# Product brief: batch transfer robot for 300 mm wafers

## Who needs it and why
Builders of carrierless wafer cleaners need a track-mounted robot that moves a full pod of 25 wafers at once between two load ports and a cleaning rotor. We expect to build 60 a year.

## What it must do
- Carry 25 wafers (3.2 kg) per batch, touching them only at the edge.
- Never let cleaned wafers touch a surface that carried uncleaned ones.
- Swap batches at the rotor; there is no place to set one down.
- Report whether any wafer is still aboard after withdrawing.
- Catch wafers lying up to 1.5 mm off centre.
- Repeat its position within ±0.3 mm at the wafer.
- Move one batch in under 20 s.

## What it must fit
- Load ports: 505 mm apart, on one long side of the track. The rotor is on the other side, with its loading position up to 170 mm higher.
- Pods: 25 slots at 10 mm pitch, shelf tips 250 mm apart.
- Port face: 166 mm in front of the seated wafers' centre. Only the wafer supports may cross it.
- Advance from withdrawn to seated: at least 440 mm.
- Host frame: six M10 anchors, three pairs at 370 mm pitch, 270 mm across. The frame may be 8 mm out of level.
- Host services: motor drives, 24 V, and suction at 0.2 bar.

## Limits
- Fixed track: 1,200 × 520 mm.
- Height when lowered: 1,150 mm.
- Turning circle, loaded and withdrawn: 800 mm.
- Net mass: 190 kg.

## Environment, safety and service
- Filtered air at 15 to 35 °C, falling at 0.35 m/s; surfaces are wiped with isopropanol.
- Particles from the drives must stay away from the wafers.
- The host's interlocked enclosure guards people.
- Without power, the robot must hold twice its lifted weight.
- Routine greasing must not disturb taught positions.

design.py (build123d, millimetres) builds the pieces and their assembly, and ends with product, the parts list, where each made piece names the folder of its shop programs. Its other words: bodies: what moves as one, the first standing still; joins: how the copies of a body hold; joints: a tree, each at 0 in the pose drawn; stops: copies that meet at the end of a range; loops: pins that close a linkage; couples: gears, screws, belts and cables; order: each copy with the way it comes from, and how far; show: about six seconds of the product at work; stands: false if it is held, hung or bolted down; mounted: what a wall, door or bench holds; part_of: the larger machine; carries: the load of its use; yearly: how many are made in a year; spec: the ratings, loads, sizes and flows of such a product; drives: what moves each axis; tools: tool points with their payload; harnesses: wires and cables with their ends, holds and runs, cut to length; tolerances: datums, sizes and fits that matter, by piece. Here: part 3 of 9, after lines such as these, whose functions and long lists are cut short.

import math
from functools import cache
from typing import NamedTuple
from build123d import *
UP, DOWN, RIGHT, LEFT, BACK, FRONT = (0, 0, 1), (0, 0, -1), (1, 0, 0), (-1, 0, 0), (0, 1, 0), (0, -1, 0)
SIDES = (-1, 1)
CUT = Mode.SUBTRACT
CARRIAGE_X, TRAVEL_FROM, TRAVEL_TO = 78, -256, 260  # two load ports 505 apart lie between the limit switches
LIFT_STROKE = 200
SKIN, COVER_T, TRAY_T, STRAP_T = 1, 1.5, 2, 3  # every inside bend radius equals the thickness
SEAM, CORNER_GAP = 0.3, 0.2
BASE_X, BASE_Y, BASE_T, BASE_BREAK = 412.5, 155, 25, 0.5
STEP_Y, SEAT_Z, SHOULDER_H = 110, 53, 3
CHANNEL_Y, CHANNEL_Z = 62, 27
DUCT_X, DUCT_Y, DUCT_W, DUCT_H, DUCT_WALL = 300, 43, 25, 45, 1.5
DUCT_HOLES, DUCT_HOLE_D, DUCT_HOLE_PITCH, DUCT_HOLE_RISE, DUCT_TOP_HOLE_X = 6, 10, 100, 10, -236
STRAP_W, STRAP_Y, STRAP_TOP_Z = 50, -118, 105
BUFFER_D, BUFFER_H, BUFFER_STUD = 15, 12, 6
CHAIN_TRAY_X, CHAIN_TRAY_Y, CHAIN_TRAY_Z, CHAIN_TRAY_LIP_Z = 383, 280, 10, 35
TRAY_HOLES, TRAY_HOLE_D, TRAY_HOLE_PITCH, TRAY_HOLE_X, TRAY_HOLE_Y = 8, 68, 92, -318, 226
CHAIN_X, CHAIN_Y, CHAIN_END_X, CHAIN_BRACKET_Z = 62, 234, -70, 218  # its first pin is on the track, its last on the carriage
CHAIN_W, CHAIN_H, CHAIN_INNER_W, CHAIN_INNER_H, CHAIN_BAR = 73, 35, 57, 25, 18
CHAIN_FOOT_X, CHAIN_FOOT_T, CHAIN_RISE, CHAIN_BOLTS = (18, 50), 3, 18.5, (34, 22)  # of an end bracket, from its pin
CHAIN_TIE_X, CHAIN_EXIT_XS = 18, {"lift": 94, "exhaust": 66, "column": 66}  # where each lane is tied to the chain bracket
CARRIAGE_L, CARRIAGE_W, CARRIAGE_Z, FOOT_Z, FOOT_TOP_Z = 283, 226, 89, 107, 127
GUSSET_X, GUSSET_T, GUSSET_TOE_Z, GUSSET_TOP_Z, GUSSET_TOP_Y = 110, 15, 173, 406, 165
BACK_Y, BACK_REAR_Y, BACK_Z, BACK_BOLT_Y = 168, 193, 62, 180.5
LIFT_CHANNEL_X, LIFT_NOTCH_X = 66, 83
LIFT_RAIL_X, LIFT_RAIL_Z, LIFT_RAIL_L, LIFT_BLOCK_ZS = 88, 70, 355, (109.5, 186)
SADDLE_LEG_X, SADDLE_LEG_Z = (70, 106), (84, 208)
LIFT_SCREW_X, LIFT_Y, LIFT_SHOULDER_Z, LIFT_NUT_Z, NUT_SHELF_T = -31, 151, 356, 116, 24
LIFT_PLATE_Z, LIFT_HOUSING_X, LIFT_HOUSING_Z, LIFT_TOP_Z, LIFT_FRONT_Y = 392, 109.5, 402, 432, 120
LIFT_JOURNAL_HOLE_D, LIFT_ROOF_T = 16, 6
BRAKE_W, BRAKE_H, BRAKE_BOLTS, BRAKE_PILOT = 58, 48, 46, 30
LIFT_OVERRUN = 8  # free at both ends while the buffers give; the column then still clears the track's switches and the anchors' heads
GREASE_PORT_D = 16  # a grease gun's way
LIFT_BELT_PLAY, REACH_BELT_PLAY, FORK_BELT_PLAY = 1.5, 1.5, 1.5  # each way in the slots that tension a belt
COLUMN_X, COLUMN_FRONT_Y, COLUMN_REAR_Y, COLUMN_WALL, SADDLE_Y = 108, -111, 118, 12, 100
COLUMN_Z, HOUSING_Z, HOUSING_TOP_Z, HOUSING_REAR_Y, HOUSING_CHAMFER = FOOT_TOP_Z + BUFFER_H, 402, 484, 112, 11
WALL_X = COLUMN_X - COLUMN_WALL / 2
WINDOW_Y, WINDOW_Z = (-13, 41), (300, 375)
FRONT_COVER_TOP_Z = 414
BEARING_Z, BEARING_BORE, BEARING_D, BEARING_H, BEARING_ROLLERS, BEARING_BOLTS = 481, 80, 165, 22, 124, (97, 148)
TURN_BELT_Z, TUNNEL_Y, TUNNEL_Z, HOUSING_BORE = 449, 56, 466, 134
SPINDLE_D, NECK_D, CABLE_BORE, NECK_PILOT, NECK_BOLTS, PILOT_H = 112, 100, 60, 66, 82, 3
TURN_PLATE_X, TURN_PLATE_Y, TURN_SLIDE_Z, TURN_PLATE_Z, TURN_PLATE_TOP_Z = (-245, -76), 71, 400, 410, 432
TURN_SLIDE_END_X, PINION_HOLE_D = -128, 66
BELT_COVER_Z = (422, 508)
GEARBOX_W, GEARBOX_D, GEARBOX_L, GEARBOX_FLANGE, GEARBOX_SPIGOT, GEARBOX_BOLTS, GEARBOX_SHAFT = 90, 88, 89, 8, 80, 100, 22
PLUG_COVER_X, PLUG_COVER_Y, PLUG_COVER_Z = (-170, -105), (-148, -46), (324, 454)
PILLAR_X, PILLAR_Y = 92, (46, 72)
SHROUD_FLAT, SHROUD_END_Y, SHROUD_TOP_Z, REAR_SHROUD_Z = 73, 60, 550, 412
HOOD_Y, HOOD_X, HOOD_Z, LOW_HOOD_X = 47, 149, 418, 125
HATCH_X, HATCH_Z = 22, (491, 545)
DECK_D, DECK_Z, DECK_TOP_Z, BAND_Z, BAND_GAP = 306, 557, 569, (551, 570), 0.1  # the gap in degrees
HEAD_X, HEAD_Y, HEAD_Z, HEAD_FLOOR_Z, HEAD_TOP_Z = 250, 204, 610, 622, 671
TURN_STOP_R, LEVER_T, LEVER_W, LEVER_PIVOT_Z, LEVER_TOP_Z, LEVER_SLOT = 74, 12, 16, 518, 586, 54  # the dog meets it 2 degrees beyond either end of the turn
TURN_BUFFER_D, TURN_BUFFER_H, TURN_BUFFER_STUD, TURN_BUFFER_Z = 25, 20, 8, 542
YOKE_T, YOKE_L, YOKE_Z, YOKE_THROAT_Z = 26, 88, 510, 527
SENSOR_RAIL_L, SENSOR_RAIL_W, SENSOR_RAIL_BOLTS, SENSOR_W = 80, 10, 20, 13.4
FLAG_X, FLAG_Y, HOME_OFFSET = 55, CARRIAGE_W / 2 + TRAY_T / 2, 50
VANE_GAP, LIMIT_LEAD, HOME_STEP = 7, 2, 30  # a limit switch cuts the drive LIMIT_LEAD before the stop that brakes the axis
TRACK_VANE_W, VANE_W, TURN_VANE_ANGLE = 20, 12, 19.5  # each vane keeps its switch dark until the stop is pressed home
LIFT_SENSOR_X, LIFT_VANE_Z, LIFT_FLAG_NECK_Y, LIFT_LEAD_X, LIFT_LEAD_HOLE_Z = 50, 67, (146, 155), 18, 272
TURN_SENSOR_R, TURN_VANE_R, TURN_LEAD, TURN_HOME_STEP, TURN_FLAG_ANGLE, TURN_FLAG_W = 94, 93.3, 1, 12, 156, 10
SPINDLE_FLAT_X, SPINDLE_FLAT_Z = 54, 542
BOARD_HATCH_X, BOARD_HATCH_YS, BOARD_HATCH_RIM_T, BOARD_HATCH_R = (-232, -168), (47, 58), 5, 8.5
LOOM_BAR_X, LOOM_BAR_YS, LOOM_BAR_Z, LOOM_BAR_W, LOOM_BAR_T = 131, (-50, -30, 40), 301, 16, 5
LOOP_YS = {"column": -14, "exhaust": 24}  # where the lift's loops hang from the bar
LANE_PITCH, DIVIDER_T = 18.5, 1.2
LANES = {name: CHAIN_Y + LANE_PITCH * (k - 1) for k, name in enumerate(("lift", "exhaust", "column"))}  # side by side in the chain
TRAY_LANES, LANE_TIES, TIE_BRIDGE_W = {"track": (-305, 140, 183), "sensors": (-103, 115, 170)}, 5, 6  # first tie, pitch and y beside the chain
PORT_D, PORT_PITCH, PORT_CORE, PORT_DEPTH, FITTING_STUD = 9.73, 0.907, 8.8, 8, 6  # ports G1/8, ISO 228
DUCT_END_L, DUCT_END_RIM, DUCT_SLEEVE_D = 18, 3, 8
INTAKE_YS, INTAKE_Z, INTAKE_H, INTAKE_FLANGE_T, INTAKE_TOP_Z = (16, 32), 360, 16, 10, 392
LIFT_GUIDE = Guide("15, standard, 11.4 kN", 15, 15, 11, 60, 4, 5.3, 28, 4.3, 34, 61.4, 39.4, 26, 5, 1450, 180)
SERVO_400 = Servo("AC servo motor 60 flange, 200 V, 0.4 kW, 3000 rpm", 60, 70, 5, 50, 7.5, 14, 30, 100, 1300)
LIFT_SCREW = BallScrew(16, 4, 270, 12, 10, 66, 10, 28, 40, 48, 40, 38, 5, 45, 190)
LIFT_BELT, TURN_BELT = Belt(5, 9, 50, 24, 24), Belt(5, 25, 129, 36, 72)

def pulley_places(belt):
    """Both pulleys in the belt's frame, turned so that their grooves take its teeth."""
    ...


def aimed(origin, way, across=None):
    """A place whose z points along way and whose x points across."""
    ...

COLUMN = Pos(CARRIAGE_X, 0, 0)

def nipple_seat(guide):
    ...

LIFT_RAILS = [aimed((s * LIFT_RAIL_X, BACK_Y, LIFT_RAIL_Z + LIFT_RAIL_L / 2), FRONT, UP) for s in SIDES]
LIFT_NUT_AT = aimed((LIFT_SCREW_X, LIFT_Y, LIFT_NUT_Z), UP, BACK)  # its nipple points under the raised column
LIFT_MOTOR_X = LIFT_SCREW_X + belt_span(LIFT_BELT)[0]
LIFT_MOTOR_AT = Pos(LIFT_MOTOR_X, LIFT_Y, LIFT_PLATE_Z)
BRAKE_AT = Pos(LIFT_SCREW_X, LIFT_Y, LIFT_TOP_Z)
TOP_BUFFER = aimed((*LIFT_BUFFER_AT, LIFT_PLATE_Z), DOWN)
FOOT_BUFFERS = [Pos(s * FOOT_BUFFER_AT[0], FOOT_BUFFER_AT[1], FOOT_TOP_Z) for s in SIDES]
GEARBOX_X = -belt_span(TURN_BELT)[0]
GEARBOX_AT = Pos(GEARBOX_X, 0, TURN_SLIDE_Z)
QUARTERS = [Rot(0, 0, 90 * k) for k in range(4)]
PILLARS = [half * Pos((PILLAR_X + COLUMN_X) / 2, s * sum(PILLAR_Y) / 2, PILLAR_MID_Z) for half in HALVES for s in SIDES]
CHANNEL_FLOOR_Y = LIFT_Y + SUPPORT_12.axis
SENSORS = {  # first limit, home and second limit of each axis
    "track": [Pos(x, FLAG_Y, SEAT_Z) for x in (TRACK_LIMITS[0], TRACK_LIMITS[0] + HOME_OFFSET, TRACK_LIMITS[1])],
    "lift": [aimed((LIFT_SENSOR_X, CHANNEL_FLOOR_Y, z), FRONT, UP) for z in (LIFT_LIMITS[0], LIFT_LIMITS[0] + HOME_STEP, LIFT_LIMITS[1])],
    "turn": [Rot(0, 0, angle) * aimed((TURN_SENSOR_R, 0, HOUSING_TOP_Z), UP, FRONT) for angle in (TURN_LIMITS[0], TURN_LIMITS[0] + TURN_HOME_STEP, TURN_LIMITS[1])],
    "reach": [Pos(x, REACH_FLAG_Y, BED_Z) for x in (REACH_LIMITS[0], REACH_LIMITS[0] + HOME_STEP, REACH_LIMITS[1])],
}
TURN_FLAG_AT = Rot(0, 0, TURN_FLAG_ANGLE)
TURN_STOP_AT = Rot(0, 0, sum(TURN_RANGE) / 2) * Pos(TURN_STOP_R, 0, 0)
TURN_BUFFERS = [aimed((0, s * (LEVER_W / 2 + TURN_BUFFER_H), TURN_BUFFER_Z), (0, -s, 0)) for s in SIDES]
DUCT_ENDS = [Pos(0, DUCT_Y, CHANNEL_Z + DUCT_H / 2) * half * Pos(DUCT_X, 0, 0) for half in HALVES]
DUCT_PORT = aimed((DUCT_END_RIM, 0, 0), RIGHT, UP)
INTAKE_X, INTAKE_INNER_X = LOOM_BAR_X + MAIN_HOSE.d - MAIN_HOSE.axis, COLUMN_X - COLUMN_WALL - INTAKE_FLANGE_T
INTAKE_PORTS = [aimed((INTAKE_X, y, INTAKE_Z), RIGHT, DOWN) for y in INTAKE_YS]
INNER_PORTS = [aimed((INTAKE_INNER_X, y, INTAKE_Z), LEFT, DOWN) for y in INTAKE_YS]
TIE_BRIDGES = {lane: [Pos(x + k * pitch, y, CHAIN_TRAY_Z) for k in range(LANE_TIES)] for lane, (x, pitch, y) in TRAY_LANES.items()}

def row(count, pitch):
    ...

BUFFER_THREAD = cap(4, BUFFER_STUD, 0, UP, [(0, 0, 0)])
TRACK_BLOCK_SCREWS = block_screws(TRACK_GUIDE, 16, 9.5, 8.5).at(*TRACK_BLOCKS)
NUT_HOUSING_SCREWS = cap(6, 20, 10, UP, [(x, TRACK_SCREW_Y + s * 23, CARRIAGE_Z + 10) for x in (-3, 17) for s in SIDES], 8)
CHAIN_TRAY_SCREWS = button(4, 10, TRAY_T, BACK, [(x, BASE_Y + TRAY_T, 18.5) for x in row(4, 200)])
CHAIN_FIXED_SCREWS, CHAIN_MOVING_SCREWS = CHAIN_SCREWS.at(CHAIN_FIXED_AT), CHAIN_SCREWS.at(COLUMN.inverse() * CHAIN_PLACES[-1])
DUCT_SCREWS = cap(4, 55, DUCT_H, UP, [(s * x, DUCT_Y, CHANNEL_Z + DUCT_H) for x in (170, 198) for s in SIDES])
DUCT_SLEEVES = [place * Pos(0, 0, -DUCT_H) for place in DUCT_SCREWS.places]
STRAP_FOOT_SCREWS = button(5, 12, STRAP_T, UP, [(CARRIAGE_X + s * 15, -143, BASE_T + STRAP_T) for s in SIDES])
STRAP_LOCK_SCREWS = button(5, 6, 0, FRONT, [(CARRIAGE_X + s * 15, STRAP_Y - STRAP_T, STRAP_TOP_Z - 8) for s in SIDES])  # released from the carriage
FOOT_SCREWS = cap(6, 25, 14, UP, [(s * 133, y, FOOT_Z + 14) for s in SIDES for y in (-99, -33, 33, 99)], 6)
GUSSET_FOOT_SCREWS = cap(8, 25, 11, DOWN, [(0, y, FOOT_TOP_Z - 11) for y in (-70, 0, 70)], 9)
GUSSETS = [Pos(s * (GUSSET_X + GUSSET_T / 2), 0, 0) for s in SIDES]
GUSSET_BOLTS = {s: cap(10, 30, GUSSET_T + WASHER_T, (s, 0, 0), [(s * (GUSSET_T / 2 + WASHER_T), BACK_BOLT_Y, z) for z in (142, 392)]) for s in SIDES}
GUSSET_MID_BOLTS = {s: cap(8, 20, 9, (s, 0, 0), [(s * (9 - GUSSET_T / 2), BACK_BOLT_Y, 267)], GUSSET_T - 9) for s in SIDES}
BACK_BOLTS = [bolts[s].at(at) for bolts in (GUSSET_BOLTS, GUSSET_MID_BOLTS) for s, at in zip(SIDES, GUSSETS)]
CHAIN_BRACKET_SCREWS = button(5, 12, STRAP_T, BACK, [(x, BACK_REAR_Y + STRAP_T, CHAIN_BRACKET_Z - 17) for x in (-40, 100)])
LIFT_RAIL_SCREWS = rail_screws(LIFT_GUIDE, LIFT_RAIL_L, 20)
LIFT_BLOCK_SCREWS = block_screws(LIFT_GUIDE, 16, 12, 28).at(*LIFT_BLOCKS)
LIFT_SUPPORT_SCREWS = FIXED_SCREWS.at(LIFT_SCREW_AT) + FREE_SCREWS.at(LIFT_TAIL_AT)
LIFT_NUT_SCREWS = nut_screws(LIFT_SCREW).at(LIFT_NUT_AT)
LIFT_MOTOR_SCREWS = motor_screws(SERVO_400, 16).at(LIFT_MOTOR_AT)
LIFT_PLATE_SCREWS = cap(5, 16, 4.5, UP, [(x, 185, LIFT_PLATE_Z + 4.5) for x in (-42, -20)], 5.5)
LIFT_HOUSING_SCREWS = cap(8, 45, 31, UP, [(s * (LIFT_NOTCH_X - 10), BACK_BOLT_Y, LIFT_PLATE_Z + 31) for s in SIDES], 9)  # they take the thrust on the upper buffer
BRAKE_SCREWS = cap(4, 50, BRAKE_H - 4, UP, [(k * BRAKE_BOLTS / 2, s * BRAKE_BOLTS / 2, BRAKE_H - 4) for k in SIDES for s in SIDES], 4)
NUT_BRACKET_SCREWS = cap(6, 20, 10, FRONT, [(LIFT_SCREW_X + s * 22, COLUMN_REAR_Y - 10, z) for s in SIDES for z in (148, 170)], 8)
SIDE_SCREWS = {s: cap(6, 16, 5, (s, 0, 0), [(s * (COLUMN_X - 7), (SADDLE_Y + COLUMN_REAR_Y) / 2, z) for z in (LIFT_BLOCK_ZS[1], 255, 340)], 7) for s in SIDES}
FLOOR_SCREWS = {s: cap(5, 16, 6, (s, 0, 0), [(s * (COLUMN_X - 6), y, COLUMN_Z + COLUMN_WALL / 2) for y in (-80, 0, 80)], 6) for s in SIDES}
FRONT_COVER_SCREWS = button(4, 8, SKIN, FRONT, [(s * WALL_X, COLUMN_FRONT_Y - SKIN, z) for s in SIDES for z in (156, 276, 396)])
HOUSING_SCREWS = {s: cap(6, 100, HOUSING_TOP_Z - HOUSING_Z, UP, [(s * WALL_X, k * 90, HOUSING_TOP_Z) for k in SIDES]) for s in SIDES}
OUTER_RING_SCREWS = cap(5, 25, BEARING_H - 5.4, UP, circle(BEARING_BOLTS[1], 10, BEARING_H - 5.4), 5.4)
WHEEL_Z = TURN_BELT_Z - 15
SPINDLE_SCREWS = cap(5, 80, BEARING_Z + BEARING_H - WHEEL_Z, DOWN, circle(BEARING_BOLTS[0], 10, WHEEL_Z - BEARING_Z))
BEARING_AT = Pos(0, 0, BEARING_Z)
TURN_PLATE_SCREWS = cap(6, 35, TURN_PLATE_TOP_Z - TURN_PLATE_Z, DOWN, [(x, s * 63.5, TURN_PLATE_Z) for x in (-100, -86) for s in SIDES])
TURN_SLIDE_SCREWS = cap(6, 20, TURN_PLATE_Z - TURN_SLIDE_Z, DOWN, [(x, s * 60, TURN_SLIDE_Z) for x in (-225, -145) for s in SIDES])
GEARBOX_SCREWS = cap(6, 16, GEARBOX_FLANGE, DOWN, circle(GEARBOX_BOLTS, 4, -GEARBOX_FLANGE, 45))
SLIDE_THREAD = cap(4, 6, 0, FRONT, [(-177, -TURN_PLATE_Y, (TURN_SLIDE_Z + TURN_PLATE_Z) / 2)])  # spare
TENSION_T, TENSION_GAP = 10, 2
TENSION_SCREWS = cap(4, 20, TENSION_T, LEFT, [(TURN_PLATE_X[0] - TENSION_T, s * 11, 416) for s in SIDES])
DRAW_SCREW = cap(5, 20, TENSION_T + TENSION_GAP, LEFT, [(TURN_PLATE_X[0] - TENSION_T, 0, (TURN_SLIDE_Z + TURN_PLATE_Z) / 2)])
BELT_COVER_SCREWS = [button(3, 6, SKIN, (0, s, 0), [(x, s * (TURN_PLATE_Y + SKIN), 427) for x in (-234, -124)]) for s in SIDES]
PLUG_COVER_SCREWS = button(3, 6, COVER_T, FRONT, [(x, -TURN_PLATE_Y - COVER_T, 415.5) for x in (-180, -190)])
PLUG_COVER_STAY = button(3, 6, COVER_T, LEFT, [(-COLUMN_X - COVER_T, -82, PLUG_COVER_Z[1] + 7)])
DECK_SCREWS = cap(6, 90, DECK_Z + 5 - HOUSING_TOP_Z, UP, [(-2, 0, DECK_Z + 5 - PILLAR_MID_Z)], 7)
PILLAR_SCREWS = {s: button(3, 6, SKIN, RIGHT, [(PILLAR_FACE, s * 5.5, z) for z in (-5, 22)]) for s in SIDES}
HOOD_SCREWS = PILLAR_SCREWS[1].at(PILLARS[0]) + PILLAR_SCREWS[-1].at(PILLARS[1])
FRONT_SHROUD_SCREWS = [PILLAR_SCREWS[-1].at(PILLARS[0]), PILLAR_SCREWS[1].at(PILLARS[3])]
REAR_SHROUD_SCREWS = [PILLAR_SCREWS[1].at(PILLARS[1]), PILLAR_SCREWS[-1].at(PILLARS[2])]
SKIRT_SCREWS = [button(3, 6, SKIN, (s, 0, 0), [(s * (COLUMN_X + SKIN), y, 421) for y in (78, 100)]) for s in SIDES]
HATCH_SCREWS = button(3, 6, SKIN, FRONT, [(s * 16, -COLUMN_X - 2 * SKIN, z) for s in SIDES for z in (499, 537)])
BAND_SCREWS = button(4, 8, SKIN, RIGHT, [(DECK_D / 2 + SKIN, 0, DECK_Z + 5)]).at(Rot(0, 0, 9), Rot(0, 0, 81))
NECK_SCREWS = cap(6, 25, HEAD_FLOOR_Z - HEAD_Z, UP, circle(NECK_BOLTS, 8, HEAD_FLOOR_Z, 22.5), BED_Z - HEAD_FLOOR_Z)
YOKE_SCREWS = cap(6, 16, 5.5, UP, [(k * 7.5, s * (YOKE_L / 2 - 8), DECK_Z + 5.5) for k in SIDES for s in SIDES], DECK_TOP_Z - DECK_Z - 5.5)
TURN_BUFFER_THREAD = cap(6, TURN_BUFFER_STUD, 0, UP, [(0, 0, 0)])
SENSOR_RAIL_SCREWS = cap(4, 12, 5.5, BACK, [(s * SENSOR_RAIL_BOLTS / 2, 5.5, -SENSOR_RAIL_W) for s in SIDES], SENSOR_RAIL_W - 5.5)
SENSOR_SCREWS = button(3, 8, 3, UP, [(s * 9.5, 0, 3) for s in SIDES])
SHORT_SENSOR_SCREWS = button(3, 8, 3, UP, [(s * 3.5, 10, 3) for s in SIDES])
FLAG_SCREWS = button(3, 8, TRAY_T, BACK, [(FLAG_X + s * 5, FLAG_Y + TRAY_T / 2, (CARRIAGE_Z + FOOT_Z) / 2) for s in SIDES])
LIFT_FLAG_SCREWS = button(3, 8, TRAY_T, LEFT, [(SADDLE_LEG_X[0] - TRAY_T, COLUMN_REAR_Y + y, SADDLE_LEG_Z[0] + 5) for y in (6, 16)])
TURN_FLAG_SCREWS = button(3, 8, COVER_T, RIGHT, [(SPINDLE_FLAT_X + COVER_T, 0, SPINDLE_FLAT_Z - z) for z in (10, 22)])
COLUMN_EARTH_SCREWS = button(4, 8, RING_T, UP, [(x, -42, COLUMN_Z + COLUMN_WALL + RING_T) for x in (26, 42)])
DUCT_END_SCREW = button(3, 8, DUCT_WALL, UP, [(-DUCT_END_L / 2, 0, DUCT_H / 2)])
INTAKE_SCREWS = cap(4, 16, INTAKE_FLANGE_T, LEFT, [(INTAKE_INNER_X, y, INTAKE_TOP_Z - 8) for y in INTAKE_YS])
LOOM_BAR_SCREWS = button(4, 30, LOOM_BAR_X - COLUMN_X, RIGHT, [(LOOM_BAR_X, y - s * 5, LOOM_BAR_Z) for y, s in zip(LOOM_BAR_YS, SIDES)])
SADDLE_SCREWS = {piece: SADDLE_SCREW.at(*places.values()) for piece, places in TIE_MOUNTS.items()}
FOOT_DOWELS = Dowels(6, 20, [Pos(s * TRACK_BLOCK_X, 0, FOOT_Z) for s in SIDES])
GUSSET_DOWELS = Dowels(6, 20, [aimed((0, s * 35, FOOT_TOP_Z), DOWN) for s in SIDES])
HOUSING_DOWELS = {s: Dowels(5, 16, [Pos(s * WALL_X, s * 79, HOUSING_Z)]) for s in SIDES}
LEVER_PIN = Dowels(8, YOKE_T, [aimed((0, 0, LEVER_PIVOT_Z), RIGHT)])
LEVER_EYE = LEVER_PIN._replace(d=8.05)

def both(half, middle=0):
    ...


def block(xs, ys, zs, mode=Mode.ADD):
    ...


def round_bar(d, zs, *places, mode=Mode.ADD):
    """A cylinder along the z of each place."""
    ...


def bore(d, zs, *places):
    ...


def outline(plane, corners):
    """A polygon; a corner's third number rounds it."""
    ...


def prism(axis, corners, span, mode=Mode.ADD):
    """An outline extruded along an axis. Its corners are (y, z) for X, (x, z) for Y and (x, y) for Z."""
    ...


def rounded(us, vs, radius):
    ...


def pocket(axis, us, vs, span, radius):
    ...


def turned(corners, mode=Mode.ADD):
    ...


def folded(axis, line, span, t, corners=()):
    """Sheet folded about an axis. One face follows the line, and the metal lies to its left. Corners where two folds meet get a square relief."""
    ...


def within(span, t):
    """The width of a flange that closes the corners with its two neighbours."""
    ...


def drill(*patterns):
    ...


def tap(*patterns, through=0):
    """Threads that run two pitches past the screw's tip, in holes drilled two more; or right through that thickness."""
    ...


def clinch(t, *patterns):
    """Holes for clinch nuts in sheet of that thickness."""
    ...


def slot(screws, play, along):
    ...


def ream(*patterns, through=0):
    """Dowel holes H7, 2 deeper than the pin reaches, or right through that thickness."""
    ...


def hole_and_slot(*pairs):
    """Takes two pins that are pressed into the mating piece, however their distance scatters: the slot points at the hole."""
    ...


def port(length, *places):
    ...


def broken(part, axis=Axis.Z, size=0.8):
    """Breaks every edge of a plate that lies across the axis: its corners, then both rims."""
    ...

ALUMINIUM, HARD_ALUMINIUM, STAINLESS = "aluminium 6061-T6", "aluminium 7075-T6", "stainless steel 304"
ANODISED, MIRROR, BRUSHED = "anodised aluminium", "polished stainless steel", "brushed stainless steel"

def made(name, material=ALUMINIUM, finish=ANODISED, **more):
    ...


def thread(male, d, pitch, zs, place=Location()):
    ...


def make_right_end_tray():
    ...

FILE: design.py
@made("Left end tray", STAINLESS, BRUSHED)
def make_left_end_tray():
    with BuildPart() as part:
        add(make_right_end_tray())
        mirror(about=Plane.YZ, mode=Mode.REPLACE)
    return part.part


@made("Chain tray", STAINLESS, BRUSHED)
def make_chain_tray():
    under = CHAIN_TRAY_Z - TRAY_T
    with BuildPart() as part:
        folded("X", [(BASE_Y, BASE_T), (BASE_Y, under), (CHAIN_TRAY_Y, under), (CHAIN_TRAY_Y, CHAIN_TRAY_LIP_Z)], both(CHAIN_TRAY_X), TRAY_T)
        bore(TRAY_HOLE_D, (under, CHAIN_TRAY_Z), *[Pos(TRAY_HOLE_X + k * TRAY_HOLE_PITCH, TRAY_HOLE_Y) for k in range(TRAY_HOLES)])  # the bay's air falls through
        for x, y, _ in [point(at) for bridges in TIE_BRIDGES.values() for at in bridges]:
            for s in SIDES:  # a cable tie goes through each pair of slots
                pocket("Z", both(3, x), both(1.25, y + s * (TIE_BRIDGE_W / 2 + 1.25)), (under, CHAIN_TRAY_Z), 1)
        drill(CHAIN_TRAY_SCREWS)
        clinch(TRAY_T, CHAIN_FIXED_SCREWS, SADDLE_SCREWS["Chain tray"])
    return part.part


@made("Exhaust duct", STAINLESS, MIRROR)
def make_exhaust_duct():
    middle = CHANNEL_Z + DUCT_H / 2
    with BuildPart() as part:
        prism("X", rounded(both(DUCT_W / 2, DUCT_Y), both(DUCT_H / 2, middle), 2 * DUCT_WALL), both(DUCT_X))
        pocket("X", both(DUCT_W / 2 - DUCT_WALL, DUCT_Y), both(DUCT_H / 2 - DUCT_WALL, middle), both(DUCT_X), DUCT_WALL)
        bore(DUCT_HOLE_D, (0, DUCT_W), *[aimed((x, DUCT_Y, middle + DUCT_HOLE_RISE), FRONT) for x in row(DUCT_HOLES, DUCT_HOLE_PITCH)])
        bore(DUCT_HOLE_D, (middle, middle + DUCT_H), Pos(DUCT_TOP_HOLE_X, DUCT_Y))
        drill(DUCT_SCREWS, DUCT_END_SCREW.at(DUCT_ENDS[0]))
        bore(DUCT_SLEEVE_D + 0.3, (0, DUCT_WALL), *DUCT_SLEEVES)
    return part.part


@made("Duct sleeve", STAINLESS, "stainless steel")
def make_duct_sleeve():  # takes a screw's force through the hollow duct
    with BuildPart() as part:
        round_bar(DUCT_SLEEVE_D, (0, DUCT_H - DUCT_WALL))
        bore(DUCT_SLEEVE_D - 2 * DUCT_WALL, (0, DUCT_H))
    return part.part


@made("Duct end", threads=[thread(False, PORT_D, PORT_PITCH, (0, -PORT_DEPTH), DUCT_PORT)])
def make_duct_end():  # closes the exhaust duct and takes its hose
    wall = DUCT_WALL + 0.1
    with BuildPart() as part:
        prism("X", rounded(both(DUCT_W / 2), both(DUCT_H / 2), 2 * DUCT_WALL), (0, DUCT_END_RIM))
        prism("X", rounded(both(DUCT_W / 2 - wall), (wall - DUCT_H / 2, DUCT_H / 2 - DUCT_WALL), 2), (-DUCT_END_L, 0))
        chamfer(part.edges().group_by(Axis.X)[0], 1)
        port(DUCT_END_L + DUCT_END_RIM, DUCT_PORT)
        tap(DUCT_END_SCREW)
    return part.part


@made("Shipping strap", STAINLESS, BRUSHED)
def make_shipping_strap():
    with BuildPart() as part:
        folded("X", [(2 - BASE_Y, BASE_T), (STRAP_Y, BASE_T), (STRAP_Y, STRAP_TOP_Z)], both(STRAP_W / 2, CARRIAGE_X), STRAP_T)
        drill(STRAP_FOOT_SCREWS)
        clinch(STRAP_T, STRAP_LOCK_SCREWS)
    return part.part


@made("Sensor rail")
def make_sensor_rail():
    with BuildPart() as part:
        block(both(SENSOR_RAIL_L / 2), (0, SENSOR_RAIL_W), (-16, 0))
        drill(SENSOR_RAIL_SCREWS)
        tap(SENSOR_SCREWS.at(*[Pos(s * HOME_OFFSET / 2, FLAG_Y - STEP_Y, 0) for s in SIDES]))
    return part.part


# ================================================================ carriage and lift
@made("Track flag", STAINLESS, BRUSHED)
def make_track_flag():  # hangs into the slots of the track's switches
    with BuildPart() as part:
        prism("Y", rounded(both(TRACK_VANE_W / 2, FLAG_X), (SEAT_Z + VANE_GAP, FOOT_Z - 2), 1), both(TRAY_T / 2, FLAG_Y))
        drill(FLAG_SCREWS)
    return part.part


@made("Lift flag", STAINLESS, BRUSHED)
def make_lift_flag():
    (leg, _), (heel, _), (front, rear) = SADDLE_LEG_X, SADDLE_LEG_Z, LIFT_FLAG_NECK_Y
    vane, knee, tip = LIFT_SENSOR_X + TRAY_T / 2, rear + 5, CHANNEL_FLOOR_Y - VANE_GAP
    with BuildPart() as part:
        folded("Z", [(leg, COLUMN_REAR_Y + 1), (leg, knee), (vane, knee), (vane, tip)], (LIFT_VANE_Z, heel + 10), TRAY_T)
        pocket("X", (0, front), (0, heel), (0, leg), 1)  # passes over the anchors' heads
        pocket("X", (rear - 1, BACK_REAR_Y), (LIFT_VANE_Z + VANE_W, COLUMN_Z), (0, leg), 1)  # and stays under the motor
        drill(LIFT_FLAG_SCREWS)
    return part.part


@made("Carriage plate")
def make_carriage_plate():
    with BuildPart() as part:
        block(both(CARRIAGE_L / 2), both(CARRIAGE_W / 2), (CARRIAGE_Z, FOOT_Z))
        broken(part)
        drill(TRACK_BLOCK_SCREWS, NUT_HOUSING_SCREWS)
        tap(FOOT_SCREWS, through=FOOT_Z - CARRIAGE_Z)
        tap(FLAG_SCREWS)
        ream(FOOT_DOWELS)
        tap(STRAP_LOCK_SCREWS.at(COLUMN.inverse())._replace(length=16))  # longer screws lock it to the strap for shipping
    return part.part


@made("Column foot")
def make_column_foot():
    with BuildPart() as part:
        block(both(CARRIAGE_L / 2), both(CARRIAGE_W / 2), (FOOT_Z, FOOT_TOP_Z))
        broken(part)
        drill(FOOT_SCREWS, GUSSET_FOOT_SCREWS.at(*GUSSETS))
        tap(BUFFER_THREAD.at(*FOOT_BUFFERS))
        hole_and_slot(FOOT_DOWELS, *[GUSSET_DOWELS.at(at) for at in GUSSETS])
    return part.part


def gusset(s):
    toe = -CARRIAGE_W / 2
    with BuildPart() as part:
        prism("X", [(toe, FOOT_TOP_Z), (BACK_REAR_Y, FOOT_TOP_Z), (BACK_REAR_Y, GUSSET_TOP_Z), (GUSSET_TOP_Y, GUSSET_TOP_Z), (toe, GUSSET_TOE_Z)], both(GUSSET_T / 2))
        drill(GUSSET_BOLTS[s], GUSSET_MID_BOLTS[s])
        tap(GUSSET_FOOT_SCREWS)
        ream(GUSSET_DOWELS)
        if s > 0:
            tap(SADDLE_SCREWS["Right gusset"].at(GUSSETS[1].inverse()))
    return part.part


@made("Left gusset")
def make_left_gusset():
    return gusset(-1)


@made("Right gusset")
def make_right_gusset():
    return gusset(1)

@made("Back plate")
def make_back_plate():
    motor_end = LIFT_PLATE_Z - SERVO_400.length - 2
    with BuildPart() as part:
        block(both(GUSSET_X), (BACK_Y, BACK_REAR_Y), (BACK_Z, GUSSET_TOP_Z))
        block(both(LIFT_NOTCH_X), (BACK_Y, BACK_REAR_Y), (LIFT_PLATE_Z, GUSSET_TOP_Z), CUT)
        block(both(LIFT_CHANNEL_X), (BACK_Y, CHANNEL_FLOOR_Y), (BACK_Z, GUSSET_TOP_Z), CUT)  # seat of the screw's supports
        pocket("Y", (LIFT_MOTOR_X - 32, LIFT_CHANNEL_X), (motor_end, GUSSET_TOP_Z), (BACK_Y, LIFT_Y + SERVO_400.square / 2 + 1), 6.5)  # room for the motor
        pocket("Y", both(12, LIFT_MOTOR_X), (motor_end, GUSSET_TOP_Z), (BACK_Y, BACK_REAR_Y), 6.5)  # and for its leads
        bore(24, (0, BACK_REAR_Y - BACK_Y), aimed((LIFT_LEAD_X, BACK_Y, LIFT_LEAD_HOLE_Z), BACK))  # for the switches' leads
        tap(LIFT_SUPPORT_SCREWS, through=BACK_REAR_Y - BACK_Y)
        tap(LIFT_RAIL_SCREWS.at(*LIFT_RAILS), LIFT_PLATE_SCREWS, LIFT_HOUSING_SCREWS, CHAIN_BRACKET_SCREWS, *BACK_BOLTS)
        tap(SHORT_SENSOR_SCREWS.at(*SENSORS["lift"]), SADDLE_SCREWS["Back plate"])
    return part.part


@made("Chain bracket", STAINLESS, BRUSHED)
def make_chain_bracket():
    """Carries the chain's moving end, and the ties that take the cables' pull."""
    with BuildPart() as part:
        folded("X", [(CHAIN_Y + CHAIN_W / 2 + 3, CHAIN_BRACKET_Z), (BACK_REAR_Y, CHAIN_BRACKET_Z), (BACK_REAR_Y, CHAIN_BRACKET_Z - 25)], (CHAIN_END_X + CHAIN_FOOT_X[0], GUSSET_X), STRAP_T)
        drill(CHAIN_BRACKET_SCREWS)
        clinch(STRAP_T, CHAIN_MOVING_SCREWS)
        for x in {CHAIN_TIE_X, *CHAIN_EXIT_XS.values()}:
            for y in row(len(LANES) + 1, LANE_PITCH - 1):
                pocket("Z", both(4, x), both(1.75, CHAIN_Y + y), both(STRAP_T, CHAIN_BRACKET_Z), 1)
    return part.part


def lift_top_outline(front_x, neck_y, play):
    """The plan of the pieces that lie in the back plate's notch and reach forward over the lift's drive."""
    half = [(front_x, LIFT_FRONT_Y), (front_x, neck_y), (LIFT_NOTCH_X - play, neck_y), (LIFT_NOTCH_X - play, BACK_REAR_Y)]
    inner = 1 if front_x < LIFT_NOTCH_X else 2
    half[inner] = (*half[inner], 5.5)
    return half + [(-x, *rest) for x, *rest in half[::-1]]


@made("Lift motor plate")
def make_lift_motor_plate():
    thickness = LIFT_HOUSING_Z - LIFT_PLATE_Z
    with BuildPart() as part:
        prism("Z", lift_top_outline(LIFT_CHANNEL_X, BACK_Y + 0.5, LIFT_BELT_PLAY), (LIFT_PLATE_Z, LIFT_HOUSING_Z))
        bore(SERVO_400.spigot, (0, thickness), LIFT_MOTOR_AT)
        bore(LIFT_JOURNAL_HOLE_D, (LIFT_PLATE_Z, LIFT_HOUSING_Z), Pos(LIFT_SCREW_X, LIFT_Y))
        for screws in (LIFT_PLATE_SCREWS, LIFT_HOUSING_SCREWS):  # plate and motor slide to tension the belt
            slot(screws, LIFT_BELT_PLAY, RIGHT)
        tap(LIFT_MOTOR_SCREWS, BUFFER_THREAD.at(TOP_BUFFER), through=thickness)
    return part.part


@made("Lift belt housing")
def make_lift_belt_housing():
    ceiling = round(LIFT_BLOCK_ZS[1] + LIFT_GUIDE.block_l / 2 + LIFT_STROKE + LIFT_OVERRUN + 1)
    with BuildPart() as part:
        prism("Z", lift_top_outline(LIFT_HOUSING_X, BACK_Y - 5.5, 0.2), (LIFT_HOUSING_Z, LIFT_TOP_Z))
        pocket("Z", (LIFT_SCREW_X - 28, LIFT_MOTOR_X + 25), both(27, LIFT_Y), (LIFT_HOUSING_Z, LIFT_TOP_Z - LIFT_ROOF_T), 5.5)
        bore(BRAKE_PILOT, (-LIFT_ROOF_T, 0), BRAKE_AT)
        for s in SIDES:  # room for the upper blocks, and a way to their nipples at the top of the lift
            pocket("Z", (s * (LIFT_CHANNEL_X - 1), s * (SADDLE_LEG_X[1] + 1)), (LIFT_FRONT_Y - 20, BACK_Y + 1), (LIFT_HOUSING_Z, ceiling), 5.5)
            bore(GREASE_PORT_D, (LIFT_HOUSING_Z, LIFT_TOP_Z), Pos(s * LIFT_RAIL_X, BACK_Y - nipple_seat(LIFT_GUIDE).position.Z))
        drill(LIFT_HOUSING_SCREWS)
        tap(BRAKE_SCREWS.at(BRAKE_AT), through=LIFT_ROOF_T)
        tap(SADDLE_SCREWS["Lift belt housing"])
    return part.part


@made("Lift nut bracket")
def make_lift_nut_bracket():
    wall, shelf, top = COLUMN_REAR_Y + 13, LIFT_NUT_Z + NUT_SHELF_T, LIFT_PLATE_Z - BUFFER_H - LIFT_STROKE
    with BuildPart() as part:
        prism("X", [(COLUMN_REAR_Y, LIFT_NUT_Z), (LIFT_Y + 21, LIFT_NUT_Z), (LIFT_Y + 21, shelf), (wall, shelf), (wall, top), (COLUMN_REAR_Y, top)], both(30, LIFT_SCREW_X))
        block(both(30, LIFT_SCREW_X), (COLUMN_REAR_Y, LIFT_Y - LIFT_SCREW.flange / 2), both(4, LIFT_NUT_Z), CUT)  # room for a grease gun
        bore(LIFT_SCREW.nut_d, (0, shelf - LIFT_NUT_Z), LIFT_NUT_AT)
        tap(LIFT_NUT_SCREWS)
        tap(NUT_BRACKET_SCREWS, through=wall - COLUMN_REAR_Y)
    return part.part


# ================================================================ column
@made("Saddle")
def make_saddle():
    with BuildPart() as part:
        block(both(COLUMN_X - COLUMN_WALL), (SADDLE_Y, COLUMN_REAR_Y), (COLUMN_Z, HOUSING_Z))
        for s in SIDES:  # legs that reach down behind the carriage to the guide blocks
            block([s * x for x in SADDLE_LEG_X], (COLUMN_REAR_Y, BACK_Y - LIFT_GUIDE.top), SADDLE_LEG_Z)
        drill(LIFT_BLOCK_SCREWS, NUT_BRACKET_SCREWS)
        tap(*SIDE_SCREWS.values(), LIFT_FLAG_SCREWS)
    return part.part


def column_side(s):
    with BuildPart() as part:
        block(both(COLUMN_WALL / 2, s * WALL_X), (COLUMN_FRONT_Y, COLUMN_REAR_Y), (COLUMN_Z, HOUSING_Z))
        if s > 0:
            pocket("X", WINDOW_Y, WINDOW_Z, (0, COLUMN_X), 8)
            chamfer([edge for face in part.faces().filter_by(Axis.X) for wire in face.inner_wires() for edge in wire.edges()], 1)  # spares the cables
            tap(SADDLE_SCREWS["Right column side"], LOOM_BAR_SCREWS, INTAKE_SCREWS)
        drill(SIDE_SCREWS[s], FLOOR_SCREWS[s])
        tap(HOUSING_SCREWS[s], FRONT_COVER_SCREWS)
        ream(HOUSING_DOWELS[s])
    return part.part


@made("Left column side")
def make_left_column_side():
    return column_side(-1)


@made("Right column side")
def make_right_column_side():
    return column_side(1)


@made("Column floor")
def make_column_floor():
    with BuildPart() as part:
        block(both(COLUMN_X - COLUMN_WALL), (COLUMN_FRONT_Y, SADDLE_Y), (COLUMN_Z, COLUMN_Z + COLUMN_WALL))
        tap(*FLOOR_SCREWS.values(), SADDLE_SCREWS["Column floor"])
        tap(COLUMN_EARTH_SCREWS, through=COLUMN_WALL)
    return part.part


@made("Intake block", threads=[thread(False, PORT_D, PORT_PITCH, (0, -PORT_DEPTH), at) for at in INTAKE_PORTS + INNER_PORTS])
def make_intake_block():  # a bulkhead in the column's window, between each arm's hoses and its main hose
    wall, (low, high) = COLUMN_X - COLUMN_WALL, both(INTAKE_H / 2, INTAKE_Z)
    side = [(INTAKE_INNER_X, low), (INTAKE_X, low), (INTAKE_X, high), (wall, high), (wall, INTAKE_TOP_Z), (INTAKE_INNER_X, INTAKE_TOP_Z)]
    with BuildPart() as part:
        prism("Y", side, [y + s * INTAKE_H / 2 for y, s in zip(INTAKE_YS, SIDES)])
        port(INTAKE_X - INTAKE_INNER_X, *INTAKE_PORTS)
        port(PORT_DEPTH, *INNER_PORTS)
        drill(INTAKE_SCREWS)
    return part.part


@made("Column front cover", STAINLESS, MIRROR)
def make_column_front_cover():
    with BuildPart() as part:
        prism("Y", rounded(both(COLUMN_X), (COLUMN_Z, FRONT_COVER_TOP_Z), 1.5), (COLUMN_FRONT_Y - SKIN, COLUMN_FRONT_Y))
        drill(FRONT_COVER_SCREWS)
    return part.part


@made("Loom bar")
def make_loom_bar():
    """Holds the lift's cable loops outside the gusset."""
    (heel, throat, tip), back = LOOM_BAR_YS, LOOM_BAR_X - LOOM_BAR_T
    with BuildPart() as part:
        prism("Z", [(COLUMN_X, heel), (LOOM_BAR_X, heel), (LOOM_BAR_X, tip, 2), (back, tip, 2), (back, throat, 4), (COLUMN_X, throat)], both(LOOM_BAR_W / 2, LOOM_BAR_Z))
        bore(5.5, (-LOOM_BAR_T, 0), *[aimed((LOOM_BAR_X, y + s * 8, LOOM_BAR_Z), RIGHT) for y in LOOP_YS.values() for s in SIDES])  # for the ties
        drill(LOOM_BAR_SCREWS)
    return part.part


@made("Turn housing")
def make_turn_housing():
    half = [(COLUMN_X - HOUSING_CHAMFER, COLUMN_FRONT_Y), (COLUMN_X, COLUMN_FRONT_Y + HOUSING_CHAMFER), (COLUMN_X, HOUSING_REAR_Y - 2), (COLUMN_X - 2, HOUSING_REAR_Y)]
    with BuildPart() as part:
        prism("Z", half + [(-x, y) for x, y in half[::-1]], (HOUSING_Z, HOUSING_TOP_Z))
        bore(HOUSING_BORE, (HOUSING_Z, HOUSING_TOP_Z))
        bore(BEARING_D + 0.15, (BEARING_Z, HOUSING_TOP_Z))  # the ring drops in and is bolted
        block((-COLUMN_X, 0), both(TUNNEL_Y), (HOUSING_Z, TUNNEL_Z), CUT)  # the belt's way in
        pocket("Z", (-COLUMN_X - 20, TURN_PLATE_X[1] + 6), both(TURN_PLATE_Y + 0.2), (HOUSING_Z, TURN_PLATE_TOP_Z), 6)
        drill(*HOUSING_SCREWS.values())
        for screws in HOUSING_SCREWS.values():  # opened out from below
            bore(7.5, (-screws.grip, -screws.grip / 2), *screws.places)
        tap(OUTER_RING_SCREWS.at(BEARING_AT), TURN_PLATE_SCREWS, DECK_SCREWS.at(*PILLARS), SADDLE_SCREWS["Turn housing"])
        tap(*SKIRT_SCREWS, PLUG_COVER_STAY, SHORT_SENSOR_SCREWS.at(*SENSORS["turn"]))
        ream(*HOUSING_DOWELS.values())
    return part.part


def pilot(d, shoulder, way):
    """A register that is a sliding fit in a bore, from its chamfered end to the shoulder."""
    return [(d / 2 - 1.02, shoulder + way * (PILOT_H + 1)), (d / 2 - 0.02, shoulder + way * PILOT_H), (d / 2 - 0.02, shoulder)]


WHEEL_ZS, WHEEL_HUB_D = both(TURN_BELT_Z - WHEEL_Z, TURN_BELT_Z - BEARING_Z), 108
WHEEL_HUB = [*pilot(BEARING_BORE, 0, 1), (WHEEL_HUB_D / 2, 0), (WHEEL_HUB_D / 2, WHEEL_ZS[1])]
NECK_ZS = (DECK_Z - 2 - BEARING_Z, HEAD_Z - BEARING_Z)
SPINDLE_FOOT = [*pilot(BEARING_BORE, BEARING_H, -1), (SPINDLE_D / 2, BEARING_H), (SPINDLE_D / 2, NECK_ZS[0])]
SPINDLE_NECK = [*pilot(NECK_PILOT, NECK_ZS[1], 1), (NECK_D / 2, NECK_ZS[1]), (NECK_D / 2, NECK_ZS[0])]


def cable_way(mouth, to):
    """The cables' bore from a chamfered mouth inward."""
    return [(CABLE_BORE / 2 + 1, mouth), (CABLE_BORE / 2, mouth + math.copysign(1, to - mouth)), (CABLE_BORE / 2, to)]


def bore_cable_way(low, high):
    turned([(0, low), *cable_way(low, high)[:2], *cable_way(high, low)[1::-1], (0, high)], CUT)


@made("Turn wheel")
def make_turn_wheel():  # 72 teeth HTD 5M
    with BuildPart() as part:
        toothed(TURN_BELT, TURN_BELT.second, WHEEL_ZS, pulley_places(TURN_BELT)[1].orientation.Z)
        turned([(0, WHEEL_HUB[0][1]), *WHEEL_HUB, (0, WHEEL_ZS[1])])
        bore_cable_way(WHEEL_ZS[0], WHEEL_HUB[0][1])
        drill(SPINDLE_SCREWS)
    return part.part


@made("Spindle", finish="polished aluminium")
def make_spindle():
    low, high = SPINDLE_FOOT[0][1], SPINDLE_NECK[0][1]
    with BuildPart() as part:
        turned([(0, low), *SPINDLE_FOOT, *SPINDLE_NECK[::-1], (0, high)])
        bore_cable_way(low, high)
        with Locations(TURN_FLAG_AT):  # a flat for the flag
            block((SPINDLE_FLAT_X, SPINDLE_D), both(SPINDLE_D / 2), (0, SPINDLE_FLAT_Z - BEARING_Z), CUT)
        tap(SPINDLE_SCREWS, NECK_SCREWS.at(BEARING_AT.inverse()), TURN_FLAG_SCREWS.at(BEARING_AT.inverse() * TURN_FLAG_AT))
    return part.part


@made("Turn flag", STAINLESS, BRUSHED)
def make_turn_flag():  # reaches over the bearing into the turn's switches
    arm, tip, faces = BEARING_Z + BEARING_H + 3, HOUSING_TOP_Z + VANE_GAP, both(COVER_T / 2, TURN_VANE_R)
    with BuildPart() as part:
        folded("Y", [(SPINDLE_FLAT_X, SPINDLE_FLAT_Z - 4), (SPINDLE_FLAT_X, arm), (faces[0], arm), (faces[0], tip)], both(TURN_FLAG_W / 2), COVER_T)
        prism("X", rounded(both(round(TURN_VANE_R * math.tan(math.radians(TURN_VANE_ANGLE / 2)))), (tip, arm - 6), 1), faces)
        drill(TURN_FLAG_SCREWS)
    return part.part


@made("Turn motor plate")
def make_turn_motor_plate():
    with BuildPart() as part:
        block(TURN_PLATE_X, both(TURN_PLATE_Y), (TURN_PLATE_Z, TURN_PLATE_TOP_Z))
        bore(PINION_HOLE_D, (TURN_PLATE_Z, TURN_PLATE_TOP_Z), Pos(GEARBOX_X, 0))
        drill(TURN_PLATE_SCREWS)
        tap(TURN_SLIDE_SCREWS, TENSION_SCREWS, PLUG_COVER_SCREWS, *BELT_COVER_SCREWS)
    return part.part


@made("Turn motor slide")
def make_turn_motor_slide():
    thickness = TURN_PLATE_Z - TURN_SLIDE_Z
    with BuildPart() as part:
        block((TURN_PLATE_X[0] + TENSION_GAP, TURN_SLIDE_END_X), both(TURN_PLATE_Y), (TURN_SLIDE_Z, TURN_PLATE_Z))
        broken(part)
        bore(GEARBOX_SPIGOT, (0, thickness), GEARBOX_AT)
        slot(TURN_SLIDE_SCREWS, TENSION_GAP, RIGHT)  # for tensioning the belt
        tap(GEARBOX_SCREWS.at(GEARBOX_AT), through=thickness)
        tap(DRAW_SCREW, SLIDE_THREAD)
    return part.part


@made("Tension block")
def make_tension_block():
    with BuildPart() as part:
        block((TURN_PLATE_X[0] - TENSION_T, TURN_PLATE_X[0]), both(19), (TURN_SLIDE_Z - 5, BELT_COVER_Z[0] - SEAM))
        broken(part, Axis.X)
        drill(TENSION_SCREWS, DRAW_SCREW)
    return part.part


@made("Turn belt cover", STAINLESS, MIRROR)
def make_turn_belt_cover():
    end, side, (low, top), open_end = TURN_PLATE_X[0] - SKIN, TURN_PLATE_Y + SKIN, BELT_COVER_Z, -COLUMN_X - 2 * SKIN
    corners = [(end, y, top) for y in both(side)]
    with BuildPart() as part:
        folded("X", [(side, low), (side, top), (-side, top), (-side, low)], (end + SKIN + CORNER_GAP, open_end), SKIN, corners)
        folded("Y", [(open_end, top), (end, top), (end, low)], within(both(side), SKIN), SKIN, corners)
        drill(*BELT_COVER_SCREWS)
    return part.part


@made("Plug cover", STAINLESS, MIRROR)
def make_plug_cover():
    """Guards the turn motor's plugs; one tab holds it to the motor plate, another to the housing."""
    (left, right), (front, rear), (low, top), t = PLUG_COVER_X, PLUG_COVER_Y, PLUG_COVER_Z, COVER_T
    tab_y, stay_x, corners = -TURN_PLATE_Y - t, -COLUMN_X - t, [(left, front, top)]
    roof_x, roof_y = stay_x - 3 * t, tab_y - 3 * t
    with BuildPart() as part:
        folded("Z", [(left, rear), (left, front), (right, front)], (low, top - t - CORNER_GAP), t, corners)
        block((left, right), (roof_y, rear), (TURN_SLIDE_Z - 16, top), CUT)  # round the motor plate
        folded("Z", [(left - 25, tab_y), (left, tab_y), (left, roof_y - t)], (TURN_PLATE_Z - 4, BELT_COVER_Z[0] - 1), t)
        folded("X", [(roof_y, top), (front, top), (front, low)], (left + t + CORNER_GAP, roof_x), t, corners)
        folded("Y", [(stay_x, top + 12), (stay_x, top), (roof_x - t, top)], (COLUMN_FRONT_Y + HOUSING_CHAMFER, roof_y), t)
        drill(PLUG_COVER_SCREWS, PLUG_COVER_STAY)
    return part.part


@made("Pillar")
def make_pillar():
    with BuildPart() as part:
        Box(COLUMN_X - PILLAR_X, PILLAR_Y[1] - PILLAR_Y[0], DECK_Z - HOUSING_TOP_Z)
        drill(DECK_SCREWS)
        tap(*PILLAR_SCREWS.values())
    return part.part


@made("Front shroud", STAINLESS, MIRROR)
def make_front_shroud():
    out = COLUMN_X + SKIN
    half = [(SHROUD_FLAT, -out), (out, -SHROUD_FLAT - SKIN), (out, -SHROUD_END_Y)]
    with BuildPart() as part:
        folded("Z", [(-x, y) for x, y in half[::-1]] + half, (HOUSING_TOP_Z + SEAM, DECK_Z - SEAM), SKIN)
        pocket("Y", both(10), (HATCH_Z[0] + 6, HATCH_Z[1] - 6), (-out, -COLUMN_X), 3)  # to reach the turn flag's screws
        clinch(SKIN, HATCH_SCREWS)
        drill(*FRONT_SHROUD_SCREWS)
    return part.part


@made("Hatch", STAINLESS, MIRROR)
def make_hatch():
    with BuildPart() as part:
        prism("Y", rounded(both(HATCH_X), HATCH_Z, 2), (-COLUMN_X - 2 * SKIN, -COLUMN_X - SKIN))
        drill(HATCH_SCREWS)
    return part.part


@made("Rear shroud", STAINLESS, MIRROR)
def make_rear_shroud():
    out, rear = COLUMN_X + SKIN, HOUSING_REAR_Y + SKIN
    with BuildPart() as part:
        folded("Z", [(out, SHROUD_END_Y), (out, rear), (-out, rear), (-out, SHROUD_END_Y)], (REAR_SHROUD_Z, SHROUD_TOP_Z), SKIN)
        block((-out, -COLUMN_X), (0, TURN_PLATE_Y + 1), (REAR_SHROUD_Z, TURN_PLATE_TOP_Z + 1), CUT)  # round the motor plate
        drill(*REAR_SHROUD_SCREWS, *SKIRT_SCREWS)
    return part.part


def hood(reach, low):
    brim, out = SHROUD_END_Y - 1, COLUMN_X + SKIN
    with BuildPart() as part:
        folded("Z", [(out, -brim), (out, -HOOD_Y), (reach, -HOOD_Y), (reach, HOOD_Y), (out, HOOD_Y), (out, brim)], (low, SHROUD_TOP_Z), SKIN)
        if low < HOUSING_TOP_Z:  # its sides rise toward the column
            prism("Y", [(COLUMN_X, low), (reach - 4, low), (reach - 28, low + 26), (COLUMN_X, low + 26)], both(brim), CUT)
        drill(HOOD_SCREWS)
    return part.part


@made("Right hood", STAINLESS, MIRROR)
def make_right_hood():
    return hood(HOOD_X, HOOD_Z)


@made("Left hood", STAINLESS, MIRROR)
def make_left_hood():
    return hood(LOW_HOOD_X, BELT_COVER_Z[1] + SEAM)


@made("Deck")
def make_deck():
    with BuildPart() as part:
        round_bar(DECK_D, (DECK_Z, DECK_TOP_Z))
        bore(NECK_D + 2, (DECK_Z, DECK_TOP_Z))
        extrude(outline(Plane(TURN_STOP_AT).offset(DECK_Z), rounded(both(LEVER_T / 2 + 1), both(LEVER_SLOT / 2), 4.5)), amount=DECK_TOP_Z - DECK_Z, dir=UP, mode=CUT)
        drill(DECK_SCREWS.at(*PILLARS), YOKE_SCREWS.at(TURN_STOP_AT))
        tap(BAND_SCREWS.at(*QUARTERS))
    return part.part


@made("Turn stop", STAINLESS, "stainless steel")
def make_turn_stop():  # a lever that stands between two buffers; they let it give 15 degrees of the turn either way
    with BuildPart() as part:
        prism("X", rounded(both(LEVER_W / 2), (LEVER_PIVOT_Z - LEVER_W / 2, LEVER_TOP_Z), 5), both(LEVER_T / 2))
        chamfer(part.faces().filter_by(Axis.X).edges(), 0.8)
        ream(LEVER_EYE)
    return part.part


@made("Turn stop yoke")
def make_turn_stop_yoke():  # hangs under the deck
    gap = LEVER_W / 2 + TURN_BUFFER_H
    with BuildPart() as part:
        block(both(YOKE_T / 2), both(YOKE_L / 2), (YOKE_Z, DECK_Z))
        block(both(YOKE_T / 2), both(gap), (YOKE_THROAT_Z, DECK_Z), CUT)
        pocket("Z", both(LEVER_T / 2 + 0.2), both(LEVER_W), (YOKE_Z, YOKE_THROAT_Z), 4.5)
        ream(LEVER_PIN)
        tap(YOKE_SCREWS)
        tap(TURN_BUFFER_THREAD.at(*TURN_BUFFERS), through=YOKE_L / 2 - gap)
    return part.part


@made("Deck band", STAINLESS, MIRROR)
def make_deck_band():
    with BuildPart() as part:
        with BuildSketch(Plane.XZ.rotated((0, 0, BAND_GAP))):
            with Locations((DECK_D / 2, BAND_Z[0])):
                Rectangle(SKIN, BAND_Z[1] - BAND_Z[0], align=Align.MIN)
        revolve(axis=Axis.Z, revolution_arc=90 - 2 * BAND_GAP)
        drill(BAND_SCREWS)
    return part.part

# ================================================================ head
def board_hatch_blank(play):
    """A plug and its rim; without play, the opening and the rebate that take them."""
    with BuildPart() as part:
        for y, top in zip(BOARD_HATCH_YS, (HEAD_FLOOR_Z, HEAD_Z + BOARD_HATCH_RIM_T)):
            prism("Z", rounded((BOARD_HATCH_X[0] + play, BOARD_HATCH_X[1] - play), both(y - play), BOARD_HATCH_R), (HEAD_Z, top))
    return part.part
